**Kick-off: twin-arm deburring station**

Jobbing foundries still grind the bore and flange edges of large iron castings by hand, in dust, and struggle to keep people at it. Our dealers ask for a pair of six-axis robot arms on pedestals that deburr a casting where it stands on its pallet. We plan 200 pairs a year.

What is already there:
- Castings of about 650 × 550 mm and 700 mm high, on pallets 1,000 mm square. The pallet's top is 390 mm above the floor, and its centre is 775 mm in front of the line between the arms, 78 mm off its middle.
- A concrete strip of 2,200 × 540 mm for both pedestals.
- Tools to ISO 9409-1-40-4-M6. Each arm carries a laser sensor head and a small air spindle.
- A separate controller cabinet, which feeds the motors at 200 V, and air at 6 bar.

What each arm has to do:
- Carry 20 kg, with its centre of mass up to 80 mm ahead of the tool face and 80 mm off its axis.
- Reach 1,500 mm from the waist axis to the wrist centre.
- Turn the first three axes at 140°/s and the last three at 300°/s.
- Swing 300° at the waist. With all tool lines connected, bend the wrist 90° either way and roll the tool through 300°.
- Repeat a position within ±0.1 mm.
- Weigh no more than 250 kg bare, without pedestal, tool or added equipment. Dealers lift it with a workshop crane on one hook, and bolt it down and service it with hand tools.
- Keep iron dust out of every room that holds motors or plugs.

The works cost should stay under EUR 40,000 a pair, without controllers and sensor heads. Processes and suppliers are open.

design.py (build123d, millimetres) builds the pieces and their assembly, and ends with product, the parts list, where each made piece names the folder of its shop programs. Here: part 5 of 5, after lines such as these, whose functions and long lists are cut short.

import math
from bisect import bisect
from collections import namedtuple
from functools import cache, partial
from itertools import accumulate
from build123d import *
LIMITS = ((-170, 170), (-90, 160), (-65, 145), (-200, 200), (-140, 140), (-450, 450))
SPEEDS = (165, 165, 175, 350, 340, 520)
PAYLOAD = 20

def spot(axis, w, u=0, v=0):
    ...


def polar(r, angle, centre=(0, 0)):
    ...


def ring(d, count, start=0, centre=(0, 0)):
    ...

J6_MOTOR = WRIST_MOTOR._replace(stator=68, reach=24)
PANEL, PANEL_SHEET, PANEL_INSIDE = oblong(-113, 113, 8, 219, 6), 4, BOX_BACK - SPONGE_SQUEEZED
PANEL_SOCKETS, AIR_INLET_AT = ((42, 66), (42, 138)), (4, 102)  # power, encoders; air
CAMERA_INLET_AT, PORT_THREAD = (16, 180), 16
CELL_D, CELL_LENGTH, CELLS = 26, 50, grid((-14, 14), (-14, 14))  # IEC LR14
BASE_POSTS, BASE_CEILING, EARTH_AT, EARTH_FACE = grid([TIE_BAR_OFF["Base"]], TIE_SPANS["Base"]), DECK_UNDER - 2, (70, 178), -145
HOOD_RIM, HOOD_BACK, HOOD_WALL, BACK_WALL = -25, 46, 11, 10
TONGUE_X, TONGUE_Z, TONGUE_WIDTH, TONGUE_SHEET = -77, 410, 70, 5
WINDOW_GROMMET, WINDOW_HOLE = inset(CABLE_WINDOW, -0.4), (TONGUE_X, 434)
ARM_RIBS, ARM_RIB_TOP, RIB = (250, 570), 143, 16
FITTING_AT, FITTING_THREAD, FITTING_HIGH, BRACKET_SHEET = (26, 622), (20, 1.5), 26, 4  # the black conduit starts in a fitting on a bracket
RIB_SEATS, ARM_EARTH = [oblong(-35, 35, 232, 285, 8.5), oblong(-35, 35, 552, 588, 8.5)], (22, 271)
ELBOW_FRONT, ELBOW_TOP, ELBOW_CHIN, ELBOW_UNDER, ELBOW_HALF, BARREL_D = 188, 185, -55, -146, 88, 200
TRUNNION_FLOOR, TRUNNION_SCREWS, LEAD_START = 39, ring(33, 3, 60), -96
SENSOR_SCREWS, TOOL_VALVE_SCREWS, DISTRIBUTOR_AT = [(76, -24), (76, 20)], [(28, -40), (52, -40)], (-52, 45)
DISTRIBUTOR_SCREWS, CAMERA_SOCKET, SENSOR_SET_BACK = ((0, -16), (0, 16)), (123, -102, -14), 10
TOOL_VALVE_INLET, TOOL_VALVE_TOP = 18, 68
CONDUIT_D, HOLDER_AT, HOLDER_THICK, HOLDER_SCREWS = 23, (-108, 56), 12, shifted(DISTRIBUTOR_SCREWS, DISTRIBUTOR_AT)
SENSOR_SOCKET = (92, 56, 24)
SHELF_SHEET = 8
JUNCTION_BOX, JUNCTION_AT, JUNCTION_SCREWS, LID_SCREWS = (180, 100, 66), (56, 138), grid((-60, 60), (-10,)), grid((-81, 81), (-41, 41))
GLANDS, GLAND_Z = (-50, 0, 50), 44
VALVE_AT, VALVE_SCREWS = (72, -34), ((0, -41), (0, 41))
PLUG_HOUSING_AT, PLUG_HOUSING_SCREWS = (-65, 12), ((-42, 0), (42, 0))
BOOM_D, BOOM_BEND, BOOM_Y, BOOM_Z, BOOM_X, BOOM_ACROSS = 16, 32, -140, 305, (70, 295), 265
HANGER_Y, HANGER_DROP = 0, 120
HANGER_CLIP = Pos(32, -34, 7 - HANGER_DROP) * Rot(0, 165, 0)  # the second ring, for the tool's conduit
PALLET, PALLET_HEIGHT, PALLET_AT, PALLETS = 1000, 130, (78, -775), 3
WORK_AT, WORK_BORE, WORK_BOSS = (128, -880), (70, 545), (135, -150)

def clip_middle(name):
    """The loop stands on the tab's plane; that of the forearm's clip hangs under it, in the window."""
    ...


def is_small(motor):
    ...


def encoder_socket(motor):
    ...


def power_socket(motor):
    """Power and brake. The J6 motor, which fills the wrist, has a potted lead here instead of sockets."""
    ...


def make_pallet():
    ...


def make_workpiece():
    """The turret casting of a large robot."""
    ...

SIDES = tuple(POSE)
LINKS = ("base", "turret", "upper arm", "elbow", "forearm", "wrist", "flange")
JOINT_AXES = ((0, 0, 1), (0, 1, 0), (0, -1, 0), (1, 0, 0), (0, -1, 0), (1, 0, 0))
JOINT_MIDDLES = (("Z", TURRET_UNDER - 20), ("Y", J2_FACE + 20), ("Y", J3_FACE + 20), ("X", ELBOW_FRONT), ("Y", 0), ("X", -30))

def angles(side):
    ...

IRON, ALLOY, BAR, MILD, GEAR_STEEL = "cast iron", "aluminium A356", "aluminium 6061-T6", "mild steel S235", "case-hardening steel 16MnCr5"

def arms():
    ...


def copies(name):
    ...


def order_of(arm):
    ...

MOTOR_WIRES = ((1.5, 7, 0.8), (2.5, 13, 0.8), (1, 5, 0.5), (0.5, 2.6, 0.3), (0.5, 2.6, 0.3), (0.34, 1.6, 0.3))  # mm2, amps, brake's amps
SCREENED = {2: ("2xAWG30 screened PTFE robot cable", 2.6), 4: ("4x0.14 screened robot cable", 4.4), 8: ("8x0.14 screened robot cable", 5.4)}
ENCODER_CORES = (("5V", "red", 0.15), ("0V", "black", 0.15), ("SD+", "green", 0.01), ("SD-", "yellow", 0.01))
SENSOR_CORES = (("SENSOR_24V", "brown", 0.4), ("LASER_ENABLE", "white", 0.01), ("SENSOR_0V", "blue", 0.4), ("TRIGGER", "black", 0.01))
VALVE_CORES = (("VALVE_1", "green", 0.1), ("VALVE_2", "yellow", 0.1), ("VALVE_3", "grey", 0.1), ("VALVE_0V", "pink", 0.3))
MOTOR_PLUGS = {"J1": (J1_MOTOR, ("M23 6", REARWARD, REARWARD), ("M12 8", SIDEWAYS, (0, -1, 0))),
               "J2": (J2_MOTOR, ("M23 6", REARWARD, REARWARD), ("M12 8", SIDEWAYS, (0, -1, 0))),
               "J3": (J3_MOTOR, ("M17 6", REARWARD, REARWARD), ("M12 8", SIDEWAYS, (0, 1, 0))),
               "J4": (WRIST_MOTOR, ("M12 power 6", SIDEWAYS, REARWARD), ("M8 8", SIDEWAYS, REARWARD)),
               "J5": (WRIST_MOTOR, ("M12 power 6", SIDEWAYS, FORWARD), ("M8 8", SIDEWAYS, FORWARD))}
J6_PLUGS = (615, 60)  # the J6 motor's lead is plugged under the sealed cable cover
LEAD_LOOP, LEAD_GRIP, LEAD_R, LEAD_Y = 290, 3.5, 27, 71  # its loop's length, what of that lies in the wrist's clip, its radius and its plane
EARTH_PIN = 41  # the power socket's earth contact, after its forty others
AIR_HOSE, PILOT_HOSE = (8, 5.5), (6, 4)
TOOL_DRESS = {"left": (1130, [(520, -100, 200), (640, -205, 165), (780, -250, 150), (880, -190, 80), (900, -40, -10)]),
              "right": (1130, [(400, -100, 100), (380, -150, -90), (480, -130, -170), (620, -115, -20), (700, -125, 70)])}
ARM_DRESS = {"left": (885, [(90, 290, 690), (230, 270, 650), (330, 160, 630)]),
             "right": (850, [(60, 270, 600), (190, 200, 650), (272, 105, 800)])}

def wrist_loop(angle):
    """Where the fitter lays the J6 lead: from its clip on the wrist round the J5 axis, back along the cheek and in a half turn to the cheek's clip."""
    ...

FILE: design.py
def harnesses_of(arm):
    def end(link, piece, by, at, out, row=None, place=Location(), **more):
        return {"on": arm.name(piece), "by": by, "at": arm.point(link, at, place), "out": arm.way(link, out, place), **({"row": arm.way(link, row, place)} if row else {}), **more}

    def hold(link, how, piece, at, along, place=Location()):
        closed = {"after": arm.name(piece)} if how == "by" else {}
        return {how: arm.name(piece), "at": arm.point(link, at, place), "along": arm.way(link, along, place), **closed}

    def place_of(piece, k=0):
        return arm.items[piece].copies[k][1]

    def clipped(name, way=1, ahead=0):
        link, place = arm.items[f"{name} clip"].copies[0]
        return hold(link, "by", f"{name} clip", Vector(clip_middle(name)) + (0, way * ahead, 0), (0, way, 0), place)

    def run(a, free, b, *points, cover=None):
        via = [a, free, *[arm.point(link, p) for link, p in points], b]
        return {"via": via, "cover": cover} if cover else via

    def dress(a, b, link, ways):
        free, points = ways[arm.side]
        return run(a, free, b, *[(link, p) for p in points], cover="conduit 17")

    def cable(a, b, cores, first_pin=1, far_pin=1):
        """Its screen has the contact after its cores."""
        kind, d = SCREENED[len(cores)]
        screen = (cores[0][0].split("_")[0] + "_SCREEN", "screen", 0)
        return {"kind": kind, "d": d, "from": a, "to": b,
                "cores": [[net, str(first_pin + n), str(far_pin + n), colour, load] for n, (net, colour, load) in enumerate((*cores, screen))]}

    def ethernet(a, b):
        return {"kind": "Cat6 screened robot cable", "d": 7, "from": a, "to": b}

    def encoder_cores(j):
        return [(f"{j}_{net}", *more) for net, *more in ENCODER_CORES]

    def power_wires(j, a, b, first_pin=1):
        size, amps, brake_amps = MOTOR_WIRES[int(j[1]) - 1]
        thin = 1.5 if size > 1 else 0.34 if size > 0.34 else 0.14
        cores = [("U", size, "red", amps), ("V", size, "white", amps), ("W", size, "black", amps), ("PE", size, "green-yellow", 0),
                 ("BRAKE+", thin, "yellow", brake_amps), ("BRAKE-", thin, "blue", brake_amps)]
        return [[f"{j}_{net}", f"{a}.{first_pin + n}", f"{b}.{n + 1}", f"{mm2} mm2 {colour} PTFE flex", load] for n, (net, mm2, colour, load) in enumerate(cores)]

    def back_up_wires(a, b, first_pin):
        return [[net, f"{a}.{first_pin + n}", f"{b}.{6 + n}", f"0.14 mm2 {colour} PTFE flex", 0.001] for n, (net, colour) in enumerate((("VBACK", "orange"), ("GND", "grey")))]

    def hose(a, b, size=AIR_HOSE):
        return {"kind": "grey PU hose {}x{}".format(*size), "d": size[0], "from": a, "to": b}

    def lead(name, after, a, b, free, *points, cores=None, size=AIR_HOSE):
        return {"name": f"{arm.side} {name}", "after": arm.name(after), "ends": {"a": a, "b": b}, "runs": [run("a", free, "b", *points)],
                "cables": [cable("a", "b", cores) if cores else hose("a", "b", size)]}

    ends = {name: end("base", "Connector panel", f"heavy-duty {pins}", (PANEL_INSIDE + 5, *at), (1, 0, 0), (0, 1, 0), drawn=arm.name(piece), amps=16, fitted_in_place=True, keyed="coding pins")
            for name, piece, pins, at in zip(("power", "signal"), ("Power socket", "Encoder socket"), (EARTH_PIN, 42), PANEL_SOCKETS)}
    ends["earth"] = end("base", "Earth screw", "ring M6", (EARTH_FACE, *EARTH_AT), (0, 0, -1), (-1, 0, 0), after=arm.name("Earth screw"))
    ends["arm earth"] = end("upper arm", "Arm earth screw", "ring M5", spot("Y", ARM_RIB_TOP, *ARM_EARTH), (0, 0, 1), (0, 1, 0), after=arm.name("Arm earth screw"))
    ends["back-up"] = {"board": arm.name("Battery board"), "ref": "J2"}
    wires = [["PE", f"power.{pin}", f"{to}.1", "2.5 mm2 green-yellow PTFE flex", 0] for pin, to in ((EARTH_PIN, "earth"), (EARTH_PIN - 1, "arm earth"))]
    cables = []
    for j, (motor, *plugs) in MOTOR_PLUGS.items():
        link, place = arm.items[f"{j} stator"].copies[0]
        for name, part, (plug, out, leaves), at in zip((j, f"{j} encoder"), ("stator", "stator" if is_small(motor) else "encoder"), plugs, (power_socket(motor), encoder_socket(motor))):
            angled = {"exit": arm.way(link, leaves, place)} if leaves != out else {}
            ends[name] = end(link, f"{j} {part}", plug, at, out, (0, leaves[2], leaves[1]), place, keyed="numbered sleeves", **angled)
    pigtail = {"motor": end("wrist", "J6 stator", "lead", power_socket(J6_MOTOR), (1, 0, 0), (0, 1, 0), place_of("J6 stator"), pitch=0.3)}
    for name, plug, z in (("J6", "Micro-Fit 2x3", -9), ("J6 encoder", "Micro-Fit 2x4", 9)):
        ends[name], pigtail[name] = [end("forearm", "Forearm", plug, (*J6_PLUGS, z), (way, 0, 0), (0, 0, 1), mates=f"{arm.side} {other}.{name}", after=arm.name("J3 guard tube"))
                                     for way, other in ((-1, "J6 lead"), (1, "arm"))]
    for k, j in enumerate((*MOTOR_PLUGS, "J6")):
        wires += power_wires(j, "power", j, 6 * k + 1) + back_up_wires("back-up", f"{j} encoder", 2 * k + 1)
        cables.append(cable("signal", f"{j} encoder", encoder_cores(j), 5 * k + 1))
    top, tool, dressed = ELBOW_TOP + SHELF_SHEET, place_of("Tool valve"), {"after": arm.name("Boom screw")}
    glands = [end("elbow", "Junction box", "mould", (JUNCTION_AT[0] + x, JUNCTION_AT[1] - JUNCTION_BOX[1] / 2 - 20, top + GLAND_Z), (0, -1, 0), **dressed) for x in GLANDS]
    ports = [end("elbow", "Valve block", "fitting", (VALVE_AT[0] - 58, VALVE_AT[1] + y, top + 21), (-1, 0, 0), **dressed) for y in (-20, 0)]
    taps = [end("flange", "Distributor", by, (*at, 44), (0, 0, 1), (1, 0, 0), tool) for by, at in zip(("M8 5", "mould"), ring(30, 2, 135, DISTRIBUTOR_AT))]
    ends |= {"air": end("base", "Air inlet", "fitting", (PANEL_INSIDE + 11, *AIR_INLET_AT), (1, 0, 0)),
             "camera": end("base", "Camera inlet", "M12 8", (PANEL_INSIDE + 11, *CAMERA_INLET_AT), (1, 0, 0), (0, 1, 0)),
             "hood": end("elbow", "Shelf", "heavy-duty 18", (PLUG_HOUSING_AT[0] - 50, PLUG_HOUSING_AT[1], top + 64), (-1, 0, 0), (0, 1, 0), drawn=arm.name("Plug housing"), fitted_in_place=True, **dressed),
             "valve in": ports[0] | {"fitted_in_place": True}}
    cables += [cable("signal", "hood", SENSOR_CORES, 31), cable("signal", "hood", VALVE_CORES, 36, 6), ethernet("camera", "hood"), hose("air", "valve in")]
    socket = (0, 0, 6)  # where a bush grips its conduit
    holds = {"base": clipped("Base"), "coil": clipped("Coil"), "turret": clipped("Turret"),
             "hood wall": hold("turret", "by", "Window grommet", (*WINDOW_HOLE, BACK_WALL / 2), (0, 0, -1), place_of("Window grommet")),
             "tongue": hold("turret", "by", ("Clamp liner", 0), socket, (0, 0, -1), place_of("Clamp liner")),
             "arm low": hold("upper arm", "by", ("Clamp liner", 1), socket, (0, 0, 1), place_of("Clamp liner", 1)),
             "arm high": clipped("Arm", -1), "hub": hold("upper arm", "by", "Hub grommet", socket, (0, 0, 1), place_of("Hub grommet")),
             "elbow": clipped("Elbow", -1), "roll": clipped("Roll", -1), "forearm": clipped("Forearm"),
             "window": hold("upper arm", "by", "Conduit fitting", (0, 0, FITTING_HIGH - socket[2]), (0, 0, 1), place_of("Conduit fitting")),
             "hanger": hold("elbow", "by", "Spring hanger", (0, 0, -HANGER_DROP), (0, -1, 0), arm.hanger),
             "boom": hold("elbow", "tie", "Boom", (BOOM_X[0] + 12, BOOM_Y - 17, BOOM_Z + 7), (-1, 0.1, 0)) | dressed}
    under = ("base", (-35, 0, 18))
    runs = [run("base", 300, "power", under, ("base", (-85, -10, 45)), ("base", (-100, 45, 70)), cover="ties"),  # the panel comes out on these loops
            run("base", 340, "signal", under, ("base", (-72, 5, 55)), ("base", (-60, 35, 120)), cover="ties"),
            run("base", 255, "back-up", under, ("base", (-70, -20, 60)), ("base", (-75, -60, 90)), cover="sleeve"),
            run("base", 320, "earth", under, ("base", (-70, 50, 40)), ("base", (-120, 88, 110))),
            run("base", 428, "turret", cover="sleeve"),
            run("coil", 250, "air", ("base", (-50, -70, 70)), ("base", (-90, -10, 100))),
            run("coil", 270, "camera", ("base", (-45, -80, 80)), ("base", (-45, -25, 160))),
            run("coil", 680, "turret", *[("base", p) for p in ((85, -60, 50), (112, 0, 65), (85, 55, 100), (35, 48, 150), (5, 19, 215), (0, 18, 380))], cover="sleeve"),
            run("turret", 195, "J1", ("turret", (10, -25, 530)), ("turret", (50, -85, 535)), cover="sleeve"),
            run("turret", 155, "J1 encoder", ("turret", (15, -5, 530))),
            run("turret", 240, "J2", ("turret", (-12, -40, 560)), ("turret", (5, -120, 565)), ("turret", (55, -125, 545)), cover="sleeve"),
            run("turret", 265, "J2 encoder", ("turret", (5, -20, 545)), ("turret", (40, -110, 570))),
            run("turret", 265, "hood wall", ("turret", (-25, -15, 535)), ("turret", (-68, -22, 500)), ("turret", (TONGUE_X, -5, 448)), cover="grey sleeve"),
            run("hood wall", 133, "tongue", ("turret", (TONGUE_X, 110, 433)), cover="grey sleeve"),
            run("tongue", 710, "arm low", ("turret", (-55, 205, 325)), ("turret", (30, 220, 350)), ("upper arm", (0, 210, 0)), ("upper arm", (0, 195, 140)), cover="grey conduit 26"),
            run("arm low", 332, "arm high", cover="grey sleeve"), run("arm low", 110, "arm earth", ("upper arm", (8, 152, 310))),
            run("arm high", 350, "hub", ("upper arm", (-9, 200, 642)), ("upper arm", (-17, 265, 680)), ("upper arm", (-20, 285, 730)), ("upper arm", (-6, 245, 770)), cover="grey conduit 22"),
            run("hub", 307, "elbow", cover="sleeve"),
            run("elbow", 205, "J3", ("elbow", (-30, -155, -5)), ("elbow", (-70, -110, -40)), cover="sleeve"),
            run("elbow", 185, "J3 encoder", ("elbow", (-25, -158, 20))),
            run("elbow", 195, "J4", ("elbow", (-5, -152, 25)), ("elbow", (5, -100, 40)), cover="sleeve"),
            run("elbow", 215, "J4 encoder", ("elbow", (-5, -155, 30)), ("elbow", (5, -100, 56))),
            run("elbow", 275, "roll", ("elbow", (-10, -148, 35)), ("elbow", (-28, -110, 80)), ("elbow", (-35, -35, 95)), cover="sleeve"),
            run("roll", 530, "forearm", ("elbow", (100, 0, 100)), ("forearm", (240, 0, 0)), ("forearm", (385, 32, -16)), ("forearm", (455, 36, -20)), cover="sleeve"),
            run("forearm", 115, "J5", ("forearm", (552, 52, 0))), run("forearm", 260, "J5 encoder", ("forearm", (570, 38, -26)), ("forearm", (600, 40, 0)), ("forearm", (570, 46, 26))),
            run("forearm", 105, "J6"), run("forearm", 105, "J6 encoder"),
            run("arm low", 440, "window", ("upper arm", (20, 155, 480)), ("upper arm", (24, 153, 575)), cover="grey sleeve"), dress("window", "hanger", "upper arm", ARM_DRESS),
            run("hanger", {"left": 400, "right": 375}[arm.side], "boom", ("elbow", (290, -150, 225)), cover="sleeve"),
            run("boom", 400, "hood", ("elbow", (-45, -135, 298)), ("elbow", (-160, -50, 270)), cover="grey sleeve"),
            run("boom", 305, "valve in", ("elbow", (-40, -110, 258)))]
    supply = [[net, f"motor.{7 + n}", f"J6 encoder.{1 + n}", f"0.14 mm2 {colour} PTFE flex", load] for n, (net, colour, load) in enumerate(encoder_cores("J6")[:2])]
    wrist = {"name": f"{arm.side} J6 lead", "after": arm.name("Cheek tie post"), "ends": pigtail, "holds": {"wrist": clipped("Wrist", -1, LEAD_GRIP), "cheek": clipped("Cheek", -1)},
             "runs": [run("motor", 88, "wrist", *[("wrist", spot("Y", y, *polar(r, LEAD_START - back))) for y, r, back in ((44, 6, 190), (57, 12, 135), (67, 20, 70))], cover="sleeve"),
                      run("wrist", math.ceil(LEAD_LOOP - LEAD_GRIP), "cheek", *[("forearm", p) for p in wrist_loop(angles(arm.side)[4])], cover="sleeve"),
                      *[run("cheek", free, name, ("forearm", (703, 65, -11)), ("forearm", (683, 60, z))) for name, free, z in (("J6", 115, -4), ("J6 encoder", 128, 8))]],
             "wires": power_wires("J6", "motor", "J6") + supply + back_up_wires("motor", "J6 encoder", 12),
             "cables": [cable("motor", "J6 encoder", encoder_cores("J6")[2:], 9, 3)]}
    plate, sensor, closed = place_of("Tool plate"), place_of("Sensor head"), {"after": arm.name("Lid screw")}
    to_tool = {"name": f"{arm.side} tool dress", **closed,
               "ends": {"junction": glands[1], "valve out": ports[1], "distributor": taps[0],
                        "housing": end("elbow", "Plug housing", "M12 8", (PLUG_HOUSING_AT[0], PLUG_HOUSING_AT[1] - 22, top + 36), (0, -1, 0), (1, 0, 0)),
                        "regulator": end("flange", "Tool valve", "fitting", (TOOL_VALVE_INLET, TOOL_VALVE_SCREWS[0][1], 44), (-1, 0, 0), place=tool),
                        "camera": end("flange", "Camera cap", "M12 8", CAMERA_SOCKET, (0, -1, 0), (0, 0, 1), sensor, exit=arm.way("flange", (-1, 0, 0), sensor))},
               "holds": {"boom": hold("elbow", "tie", "Boom", (BOOM_X[0] + 28, BOOM_Y - 2, BOOM_Z - 21), (-1, 0.9, 0.2)),
                         "hanger": hold("elbow", "by", "Spring hanger", (0, 0, 0), (0, 0, 1), arm.hanger * HANGER_CLIP) | closed,
                         "holder": hold("flange", "by", "Conduit holder", (*HOLDER_AT, -HOLDER_THICK / 2), (0, 0, 1), plate) | closed},
               "runs": [run("junction", 265, "boom", ("elbow", (50, 10, 275)), ("elbow", (55, -80, 305)), cover="grey sleeve"),
                        run("valve out", 290, "boom", ("elbow", (-40, -35, 250)), ("elbow", (0, -60, 305))),
                        run("housing", 225, "boom", ("elbow", (-30, -95, 275))),
                        run("boom", {"left": 420, "right": 400}[arm.side], "hanger", ("elbow", (190, -180, 255)), ("elbow", (295, -90, 255)), cover="conduit 17"),
                        dress("hanger", "holder", "elbow", TOOL_DRESS),
                        run("holder", 200, "distributor", ("flange", (175, -112, 56)), ("flange", (210, -88, 56))),
                        run("holder", 225, "regulator", ("flange", (135, -100, 15)), ("flange", (145, -55, -35))),
                        run("holder", 370, "camera", ("flange", (125, -100, 15)), ("flange", (115, -50, -70)), ("flange", (85, 40, -125)))],
               "cables": [cable("junction", "distributor", SENSOR_CORES), ethernet("housing", "camera"), hose("valve out", "regulator")]}
    battery = {"name": f"{arm.side} battery lead", "after": arm.name("Battery screw"),
               "ends": {"box": end("base", "Battery box", "solder", (0, 0, -CELL_LENGTH - 1), (0, 0, -1), (1, 0, 0), place_of("Battery box"), pitch=8),
                        "board": {"board": arm.name("Battery board"), "ref": "J1"}},
               "runs": [run("box", 100, "board", cover="twisted")],
               "wires": [["VBAT", "box.1", "board.1", "0.25 mm2 red", 0.01], ["GND", "box.2", "board.2", "0.25 mm2 black", 0.01]]}
    leads = [lead("box feed", "Boom screw", end("elbow", "Plug housing", "mould", (PLUG_HOUSING_AT[0] + 35, PLUG_HOUSING_AT[1] + 8, top + 36), (1, 0, 0)), glands[0], 70,
                  cores=SENSOR_CORES + VALVE_CORES),
             lead("valve lead", "Boom screw", glands[2], end("elbow", "Valve block", "lead", (VALVE_AT[0] + 26, VALVE_AT[1] + 29, top + GLAND_Z), (0, 1, 0)), 75, cores=VALVE_CORES),
             lead("sensor lead", "Head screw", taps[1], end("flange", "Sensor head", "M8 5", SENSOR_SOCKET, (-1, 0, 0), (0, 1, 0), sensor), 155, ("flange", (172, -15, 42)), cores=SENSOR_CORES),
             *[lead(f"{name} hose", "Head screw", end("flange", "Tool valve", "fitting", (*at, TOOL_VALVE_TOP), (0, 0, 1), place=tool),
                    end("flange", "Air spindle", "fitting", (x, 0, -4), (0, 0, -1), place=arm.spindle[0]), {"left": 165, "right": 323}[arm.side], size=size)
               for name, at, x, size in zip(("spindle", "float"), TOOL_VALVE_SCREWS, (-8, 8), (AIR_HOSE, PILOT_HOSE))]]
    return [{"name": f"{arm.side} arm", "after": arm.name("J3 guard tube"), "ends": ends, "holds": holds, "runs": runs, "wires": wires, "cables": cables}, wrist, to_tool, battery, *leads]


# ---------------------------------------------------------------- joints and drives
DRIVES = ((490, 1225), (1200, 3000), (320, 800), (60, 150), (55, 80), (24, 56))  # rated and peak N m: the least of motor x ratio and what reducer, teeth and bearings bear


def joints_of(arm):
    axes = [{"name": f"{arm.side} J{k + 1}", "type": "hinge", "on": arm.body_name(LINKS[k]), "moves": arm.body_name(link), "at": arm.point(link, spot(*JOINT_MIDDLES[k])),
             "axis": arm.way(link, JOINT_AXES[k]), "range": [limit - angles(arm.side)[k] for limit in LIMITS[k]]} for k, link in enumerate(LINKS[1:])]
    return axes + [{"name": arm.body_name(body), "type": "hinge", "on": arm.body_name(s.link), "moves": arm.body_name(body), "at": arm.point(s.link, (0, 0, 0), s.place),
                    "axis": arm.way(s.link, (0, 0, 1), s.place)} for body, s in arm.shafts.items()]


def couples_of(arm):
    return [{"follows": arm.body_name(body), "drive": arm.body_name(s.drive), "ratio": s.ratio, "between": [arm.name(p) for p in s.between], **({"unit": True} if s.unit else {}),
             **({"belt": arm.name(s.belt)} if s.belt else {})}
            for body, s in arm.shafts.items() if s.drive]


def drives_of(arm):
    axes = [{"joint": f"{arm.side} J{k}", "by": [arm.name(f"J{k} stator"), arm.name(f"J{k} rotor")], "rated": rated, "peak": peak, "speed": speed, "brake": True}
            for k, ((rated, peak), speed) in enumerate(zip(DRIVES, SPEEDS), 1)]
    return axes + [{"joint": f"{arm.side} spindle", "by": [arm.name("Air spindle"), arm.name("Burr")], "rated": 0.12, "peak": 0.24, "speed": 72000}]


def joins_of(arm):
    pairs = [(arm.names(a), arm.names(b), how) for a, b, how in arm.joins]
    return [[a, others[k % len(others)], how] for ones, others, how in pairs for k, a in enumerate(ones)]


def bodies():
    found = {"floor": []}
    for arm in arms():
        for name, item in arm.items.items():
            for copy, (body, _) in zip(arm.names(name), item.copies):
                found.setdefault(arm.body_name(body), []).append(copy)
    return found


def of_both(listing):
    return [entry for arm in arms() for entry in listing(arm)]


def move(seconds, left, right, turns):
    pose = {f"{side} J{k}": angle for side, row in zip(SIDES, (left, right)) for k, angle in enumerate(row, 1)}
    return {"move": pose | {f"{side} spindle": 360 * turns for side in SIDES}, "seconds": seconds}


if __name__ == "__main__":
    pallet = make_pallet()
    assembly = Compound(children=[
        *copies("Pedestal foot"),  # Pedestal foot
        *copies("Pedestal column"),  # Pedestal column
        *copies("Pedestal top"),  # Pedestal top
        *copies("Jack lug"),  # Jack lug
        *copies("Jack screw"),  # Jack screw
        *copies("Anchor bolt"),  # Anchor bolt
        *copies("Base"),  # Base
        *copies("Base bolt"),  # Base bolt
        *copies("Rating plate"),  # Rating plate
        *copies("Top ring"),  # Top ring
        *copies("Top ring screw"),  # Top ring screw
        *copies("Stop block"),  # Stop block
        *copies("Stop block screw"),  # Stop block screw
        *copies("J1 drain plug"),  # J1 drain plug
        *copies("Panel gasket"),  # Panel gasket
        *copies("Connector panel"),  # Connector panel
        *copies("Panel screw"),  # Panel screw
        *copies("Power socket"),  # Power socket
        *copies("Encoder socket"),  # Encoder socket
        *copies("Socket screw"),  # Socket screw
        *copies("Battery box"),  # Battery box
        *copies("Battery lid"),  # Battery lid
        *copies("Cell"),  # Cell
        *copies("Battery screw"),  # Battery screw
        *copies("Battery lid screw"),  # Battery lid screw
        *copies("Air inlet"),  # Air inlet
        *copies("Camera inlet"),  # Camera inlet
        *copies("Board spacer"),  # Board spacer
        *copies("Battery board"),  # Battery board
        *copies("Board screw"),  # Board screw
        *copies("Earth screw"),  # Earth screw
        *copies("Base tie post"),  # Base tie post
        *copies("Tie bar"),  # Tie bar
        *copies("Base tie screw"),  # Base tie screw
        *copies("Base clip"),  # Base clip
        *copies("Base clip screw"),  # Base clip screw
        *copies("Coil clip"),  # Coil clip
        *copies("Coil clip screw"),  # Coil clip screw
        *copies("J1 reducer case"),  # J1 reducer case
        *copies("J1 reducer carrier"),  # J1 reducer carrier
        *copies("J1 O-ring"),  # J1 O-ring
        *copies("J1 case screw"),  # J1 case screw
        *copies("J1 carrier screw"),  # J1 carrier screw
        *copies("J1 face ring"),  # J1 face ring
        *copies("J1 grease ring"),  # J1 grease ring
        *copies("J1 input sleeve"),  # J1 input sleeve
        *copies("J1 centre gear"),  # J1 centre gear
        *copies("J1 centre screw"),  # J1 centre screw
        *copies("J1 guard tube"),  # J1 guard tube
        *copies("Turret"),  # Turret
        *copies("J1 seal"),  # J1 seal
        *copies("J1 stator"),  # J1 stator
        *copies("J1 brake"),  # J1 brake
        *copies("J1 encoder"),  # J1 encoder
        *copies("J1 rotor"),  # J1 rotor
        *copies("J1 motor screw"),  # J1 motor screw
        *copies("J1 pinion"),  # J1 pinion
        *copies("J1 pinion washer"),  # J1 pinion washer
        *copies("J1 pinion screw"),  # J1 pinion screw
        *copies("Stop bush"),  # Stop bush
        *copies("Stop buffer"),  # Stop buffer
        *copies("Stop screw"),  # Stop screw
        *copies("J1 grease nipple"),  # J1 grease nipple
        *copies("J1 vent plug"),  # J1 vent plug
        *copies("J2 reducer case"),  # J2 reducer case
        *copies("J2 reducer carrier"),  # J2 reducer carrier
        *copies("J2 O-ring"),  # J2 O-ring
        *copies("J2 case screw"),  # J2 case screw
        *copies("J2 stator"),  # J2 stator
        *copies("J2 brake"),  # J2 brake
        *copies("J2 encoder"),  # J2 encoder
        *copies("J2 rotor"),  # J2 rotor
        *copies("J2 motor screw"),  # J2 motor screw
        *copies("J2 input gear"),  # J2 input gear
        *copies("J2 input screw"),  # J2 input screw
        *copies("J2 stop block"),  # J2 stop block
        *copies("Crush cup"),  # Crush cup
        *copies("J2 stop screw"),  # J2 stop screw
        *copies("Floor plate"),  # Floor plate
        *copies("Floor seal"),  # Floor seal
        *copies("Floor screw"),  # Floor screw
        *copies("Window grommet"),  # Window grommet
        *copies("Turret cover seal"),  # Turret cover seal
        *copies("Turret cover"),  # Turret cover
        *copies("Turret cover screw"),  # Turret cover screw
        *copies("Eyebolt"),  # Eyebolt
        *copies("Turret tie post"),  # Turret tie post
        *copies("Turret clip"),  # Turret clip
        *copies("Turret clip screw"),  # Turret clip screw
        *copies("Clamp tongue"),  # Clamp tongue
        *copies("Tongue screw"),  # Tongue screw
        *copies("Harness clamp"),  # Harness clamp
        *copies("Clamp liner"),  # Clamp liner
        *copies("Tongue clamp screw"),  # Tongue clamp screw
        *copies("Upper arm"),  # Upper arm
        *copies("J2 face ring"),  # J2 face ring
        *copies("J2 grease ring"),  # J2 grease ring
        *copies("J2 hub screw"),  # J2 hub screw
        *copies("J2 hub dowel"),  # J2 hub dowel
        *copies("J2 grease plug"),  # J2 grease plug
        *copies("Clamp screw"),  # Clamp screw
        *copies("Arm clip"),  # Arm clip
        *copies("Arm clip screw"),  # Arm clip screw
        *copies("Harness cover"),  # Harness cover
        *copies("Harness cover screw"),  # Harness cover screw
        *copies("Conduit bracket"),  # Conduit bracket
        *copies("Bracket screw"),  # Bracket screw
        *copies("Conduit fitting"),  # Conduit fitting
        *copies("Cover spacer"),  # Cover spacer
        *copies("Cover spacer screw"),  # Cover spacer screw
        *copies("Arm earth screw"),  # Arm earth screw
        *copies("Elbow housing"),  # Elbow housing
        *copies("J3 reducer case"),  # J3 reducer case
        *copies("J3 reducer carrier"),  # J3 reducer carrier
        *copies("J3 O-ring"),  # J3 O-ring
        *copies("J3 case screw"),  # J3 case screw
        *copies("J3 hub screw"),  # J3 hub screw
        *copies("J3 grease plug"),  # J3 grease plug
        *copies("J3 guard tube"),  # J3 guard tube
        *copies("Hub grommet"),  # Hub grommet
        *copies("J3 seal"),  # J3 seal
        *copies("J3 face ring"),  # J3 face ring
        *copies("J3 grease ring"),  # J3 grease ring
        *copies("J3 input sleeve"),  # J3 input sleeve
        *copies("J3 centre gear"),  # J3 centre gear
        *copies("J3 centre screw"),  # J3 centre screw
        *copies("J3 stator"),  # J3 stator
        *copies("J3 brake"),  # J3 brake
        *copies("J3 encoder"),  # J3 encoder
        *copies("J3 rotor"),  # J3 rotor
        *copies("J3 motor screw"),  # J3 motor screw
        *copies("J3 pinion"),  # J3 pinion
        *copies("J3 pinion washer"),  # J3 pinion washer
        *copies("J3 pinion screw"),  # J3 pinion screw
        *copies("Pad screw"),  # Pad screw
        *copies("Elbow tie post"),  # Elbow tie post
        *copies("Elbow tie bar"),  # Elbow tie bar
        *copies("Elbow tie screw"),  # Elbow tie screw
        *copies("Elbow clip"),  # Elbow clip
        *copies("Elbow clip screw"),  # Elbow clip screw
        *copies("Roll tie post"),  # Roll tie post
        *copies("Roll clip"),  # Roll clip
        *copies("Roll clip screw"),  # Roll clip screw
        *copies("Elbow cover"),  # Elbow cover
        *copies("Elbow cover screw"),  # Elbow cover screw
        *copies("Elbow cover seal"),  # Elbow cover seal
        *copies("Back cover gasket"),  # Back cover gasket
        *copies("Back cover"),  # Back cover
        *copies("Back cover screw"),  # Back cover screw
        *copies("J4 reducer case"),  # J4 reducer case
        *copies("J4 reducer output"),  # J4 reducer output
        *copies("J4 O-ring"),  # J4 O-ring
        *copies("J4 case screw"),  # J4 case screw
        *copies("J4 input sleeve"),  # J4 input sleeve
        *copies("J4 centre gear"),  # J4 centre gear
        *copies("J4 centre screw"),  # J4 centre screw
        *copies("J4 guard tube"),  # J4 guard tube
        *copies("J4 seal"),  # J4 seal
        *copies("J4 stator"),  # J4 stator
        *copies("J4 brake"),  # J4 brake
        *copies("J4 encoder"),  # J4 encoder
        *copies("J4 rotor"),  # J4 rotor
        *copies("J4 motor screw"),  # J4 motor screw
        *copies("J4 pinion"),  # J4 pinion
        *copies("J4 pinion washer"),  # J4 pinion washer
        *copies("J4 pinion screw"),  # J4 pinion screw
        *copies("Front plate"),  # Front plate
        *copies("Front plate screw"),  # Front plate screw
        *copies("Front plate dowel"),  # Front plate dowel
        *copies("J4 grease nipple"),  # J4 grease nipple
        *copies("J4 drain plug"),  # J4 drain plug
        *copies("J4 vent plug"),  # J4 vent plug
        *copies("Forearm"),  # Forearm
        *copies("Forearm screw"),  # Forearm screw
        *copies("Wrist body"),  # Wrist body
        *copies("J5 reducer case"),  # J5 reducer case
        *copies("J5 reducer output"),  # J5 reducer output
        *copies("J5 O-ring"),  # J5 O-ring
        *copies("J5 case screw"),  # J5 case screw
        *copies("J5 input shaft"),  # J5 input shaft
        *copies("J5 drive screw"),  # J5 drive screw
        *copies("J5 drive dowel"),  # J5 drive dowel
        *copies("Trunnion"),  # Trunnion
        *copies("Trunnion screw"),  # Trunnion screw
        *copies("Wrist tie post"),  # Wrist tie post
        *copies("Wrist clip"),  # Wrist clip
        *copies("Wrist clip screw"),  # Wrist clip screw
        *copies("J5 inner ring"),  # J5 inner ring
        *copies("J5 outer ring"),  # J5 outer ring
        *copies("J5 seal"),  # J5 seal
        *copies("Bevel case"),  # Bevel case
        *copies("Bevel output"),  # Bevel output
        *copies("Bevel input"),  # Bevel input
        *copies("Bevel washer"),  # Bevel washer
        *copies("Bevel screw"),  # Bevel screw
        *copies("J5 stator"),  # J5 stator
        *copies("J5 brake"),  # J5 brake
        *copies("J5 encoder"),  # J5 encoder
        *copies("J5 rotor"),  # J5 rotor
        *copies("J5 motor screw"),  # J5 motor screw
        *copies("J5 drive pulley"),  # J5 drive pulley
        *copies("J5 drive pulley washer"),  # J5 drive pulley washer
        *copies("J5 drive pulley screw"),  # J5 drive pulley screw
        *copies("J5 driven pulley"),  # J5 driven pulley
        *copies("J5 driven pulley washer"),  # J5 driven pulley washer
        *copies("J5 driven pulley screw"),  # J5 driven pulley screw
        *copies("J5 belt"),  # J5 belt
        *copies("Gear cover gasket"),  # Gear cover gasket
        *copies("Gear cover"),  # Gear cover
        *copies("Gear cover screw"),  # Gear cover screw
        *copies("Cable cover gasket"),  # Cable cover gasket
        *copies("Cable cover"),  # Cable cover
        *copies("Cable cover screw"),  # Cable cover screw
        *copies("Forearm clip"),  # Forearm clip
        *copies("Forearm clip screw"),  # Forearm clip screw
        *copies("Cheek tie post"),  # Cheek tie post
        *copies("Cheek clip"),  # Cheek clip
        *copies("Cheek clip screw"),  # Cheek clip screw
        *copies("J6 plate"),  # J6 plate
        *copies("J6 plate screw"),  # J6 plate screw
        *copies("J6 dowel"),  # J6 dowel
        *copies("J6 stator"),  # J6 stator
        *copies("J6 brake"),  # J6 brake
        *copies("J6 encoder"),  # J6 encoder
        *copies("J6 rotor"),  # J6 rotor
        *copies("J6 motor screw"),  # J6 motor screw
        *copies("Circular spline"),  # Circular spline
        *copies("Flexspline"),  # Flexspline
        *copies("Wave generator"),  # Wave generator
        *copies("Wave generator washer"),  # Wave generator washer
        *copies("Wave generator screw"),  # Wave generator screw
        *copies("J6 unit screw"),  # J6 unit screw
        *copies("Tool flange"),  # Tool flange
        *copies("Flange screw"),  # Flange screw
        *copies("Lance foot"),  # Lance foot
        *copies("Tool screw"),  # Tool screw
        *copies("Tool dowel"),  # Tool dowel
        *copies("Short lance"),  # Short lance
        *copies("Tool plate"),  # Tool plate
        *copies("Cross screw"),  # Cross screw
        *copies("Conduit holder"),  # Conduit holder
        *copies("Holder screw"),  # Holder screw
        *copies("Sensor head"),  # Sensor head
        *copies("Camera cap"),  # Camera cap
        *copies("Sensor screw"),  # Sensor screw
        *copies("Tool valve"),  # Tool valve
        *copies("Distributor"),  # Distributor
        *copies("Tool plate screw"),  # Tool plate screw
        *copies("Head bracket"),  # Head bracket
        *copies("Head screw"),  # Head screw
        *copies("Air spindle"),  # Air spindle
        *copies("Burr"),  # Burr
        *copies("Shelf"),  # Shelf
        *copies("Shelf screw"),  # Shelf screw
        *copies("Junction box"),  # Junction box
        *copies("Junction lid"),  # Junction lid
        *copies("Lid screw"),  # Lid screw
        *copies("Valve block"),  # Valve block
        *copies("Plug housing"),  # Plug housing
        *copies("Junction screw"),  # Junction screw
        *copies("Valve screw"),  # Valve screw
        *copies("Plug housing screw"),  # Plug housing screw
        *copies("Boom post"),  # Boom post
        *copies("Boom post screw"),  # Boom post screw
        *copies("Boom"),  # Boom
        *copies("Boom screw"),  # Boom screw
        *copies("Spring hanger"),  # Spring hanger
        *copies("Long lance"),  # Long lance
        *[Pos(*PALLET_AT, k * PALLET_HEIGHT) * pallet for k in range(PALLETS)],  # Pallet
        Pos(*WORK_AT, PALLETS * PALLET_HEIGHT) * make_workpiece(),  # Workpiece-1
    ])

    product = {
        "name": "Twin six-axis robot arms, 20 kg, on pedestals",
        "yearly": 200,  # pairs
        "pieces": {**{name: item.entry for arm in arms() for name, item in arm.items.items()},
                   "Pallet": {"bought": "plastic pallet 1000x1000x130", "finish": "#4a4d4c plastic", "material": "HDPE", "grams": 15000, "prop": True},
                   "Workpiece": {"bought": "iron casting to be deburred", "finish": "#bcc4d0 paint", "material": IRON, "prop": True}},
        "bodies": bodies(),
        "joins": of_both(joins_of) + [["Pallet-2", "Pallet-1", "rests"], ["Pallet-3", "Pallet-2", "rests"], ["Workpiece-1", "Pallet-3", "rests"]],
        "joints": of_both(joints_of),  # the arms' own ranges; the cell's program keeps them clear of the pallets, the work and each other
        "couples": of_both(couples_of),
        "drives": of_both(drives_of),
        "tools": [{"on": arm.name("Tool flange"), "at": arm.point("flange", (0, 0, 0)), "payload_kg": PAYLOAD} for arm in arms()],
        "harnesses": of_both(harnesses_of),
        "order": [{"put": [name], "from": [0, 0, 1], "travel": 50} for name in ("Pallet-1", "Pallet-2", "Pallet-3")] + of_both(order_of)
        + [{"put": ["Workpiece-1"], "path": [[0, 0, 3], [25, 0, 0], [0, 40, 0], [170, 20, 0], [0, 60, 0], [1250, 0, 0]]}],
        "show": [move(0.7, (1.5, -2, -3.6, 1.9, 0.2, -1.8), (1.3, -1.4, -7.1, 0.1, 5.7, 1.2), 3),
                 move(0.6, (0.9, -5, -1.5, -0.1, 0.9, 3.5), (1.2, -2.9, -9.5, 0.1, 6.6, 1.2), 6),
                 move(0.6, (-0.2, -4.7, 1.8, -1.9, 0.9, 6.6), (0.4, -3.8, -10.9, 0, 7.1, 0.3), 9),
                 move(1.0, (-14, -5.5, -2, -14, -5.5, 4), (4.5, -10.5, 10.5, 0, -21, 0), 11),
                 move(1.4, (-22, -30, 35, -100, 25, -120), (38, -34, 5, 45, 122, 60), 11),
                 move(1.3, (-14, -5.5, -2, -14, -5.5, 4), (4.5, -10.5, 10.5, 0, -21, -90), 11),
                 move(1.0, (0, 0, 0, 0, 0, 0), (0, 0, 0, 0, 0, 0), 14)],
        "stands": False,
        "mounted": of_both(lambda arm: arm.names("Pedestal foot") + arm.names("Anchor bolt")),
        "beside": ["Pallet-1"],
        # Each arm weighs 220 kg; its pedestal (93 kg) and its equipment and tool (8 kg) are estimates.
        "spec": {"grams": 2 * (220000 + 93000 + 8000), "volts": 200},
    }
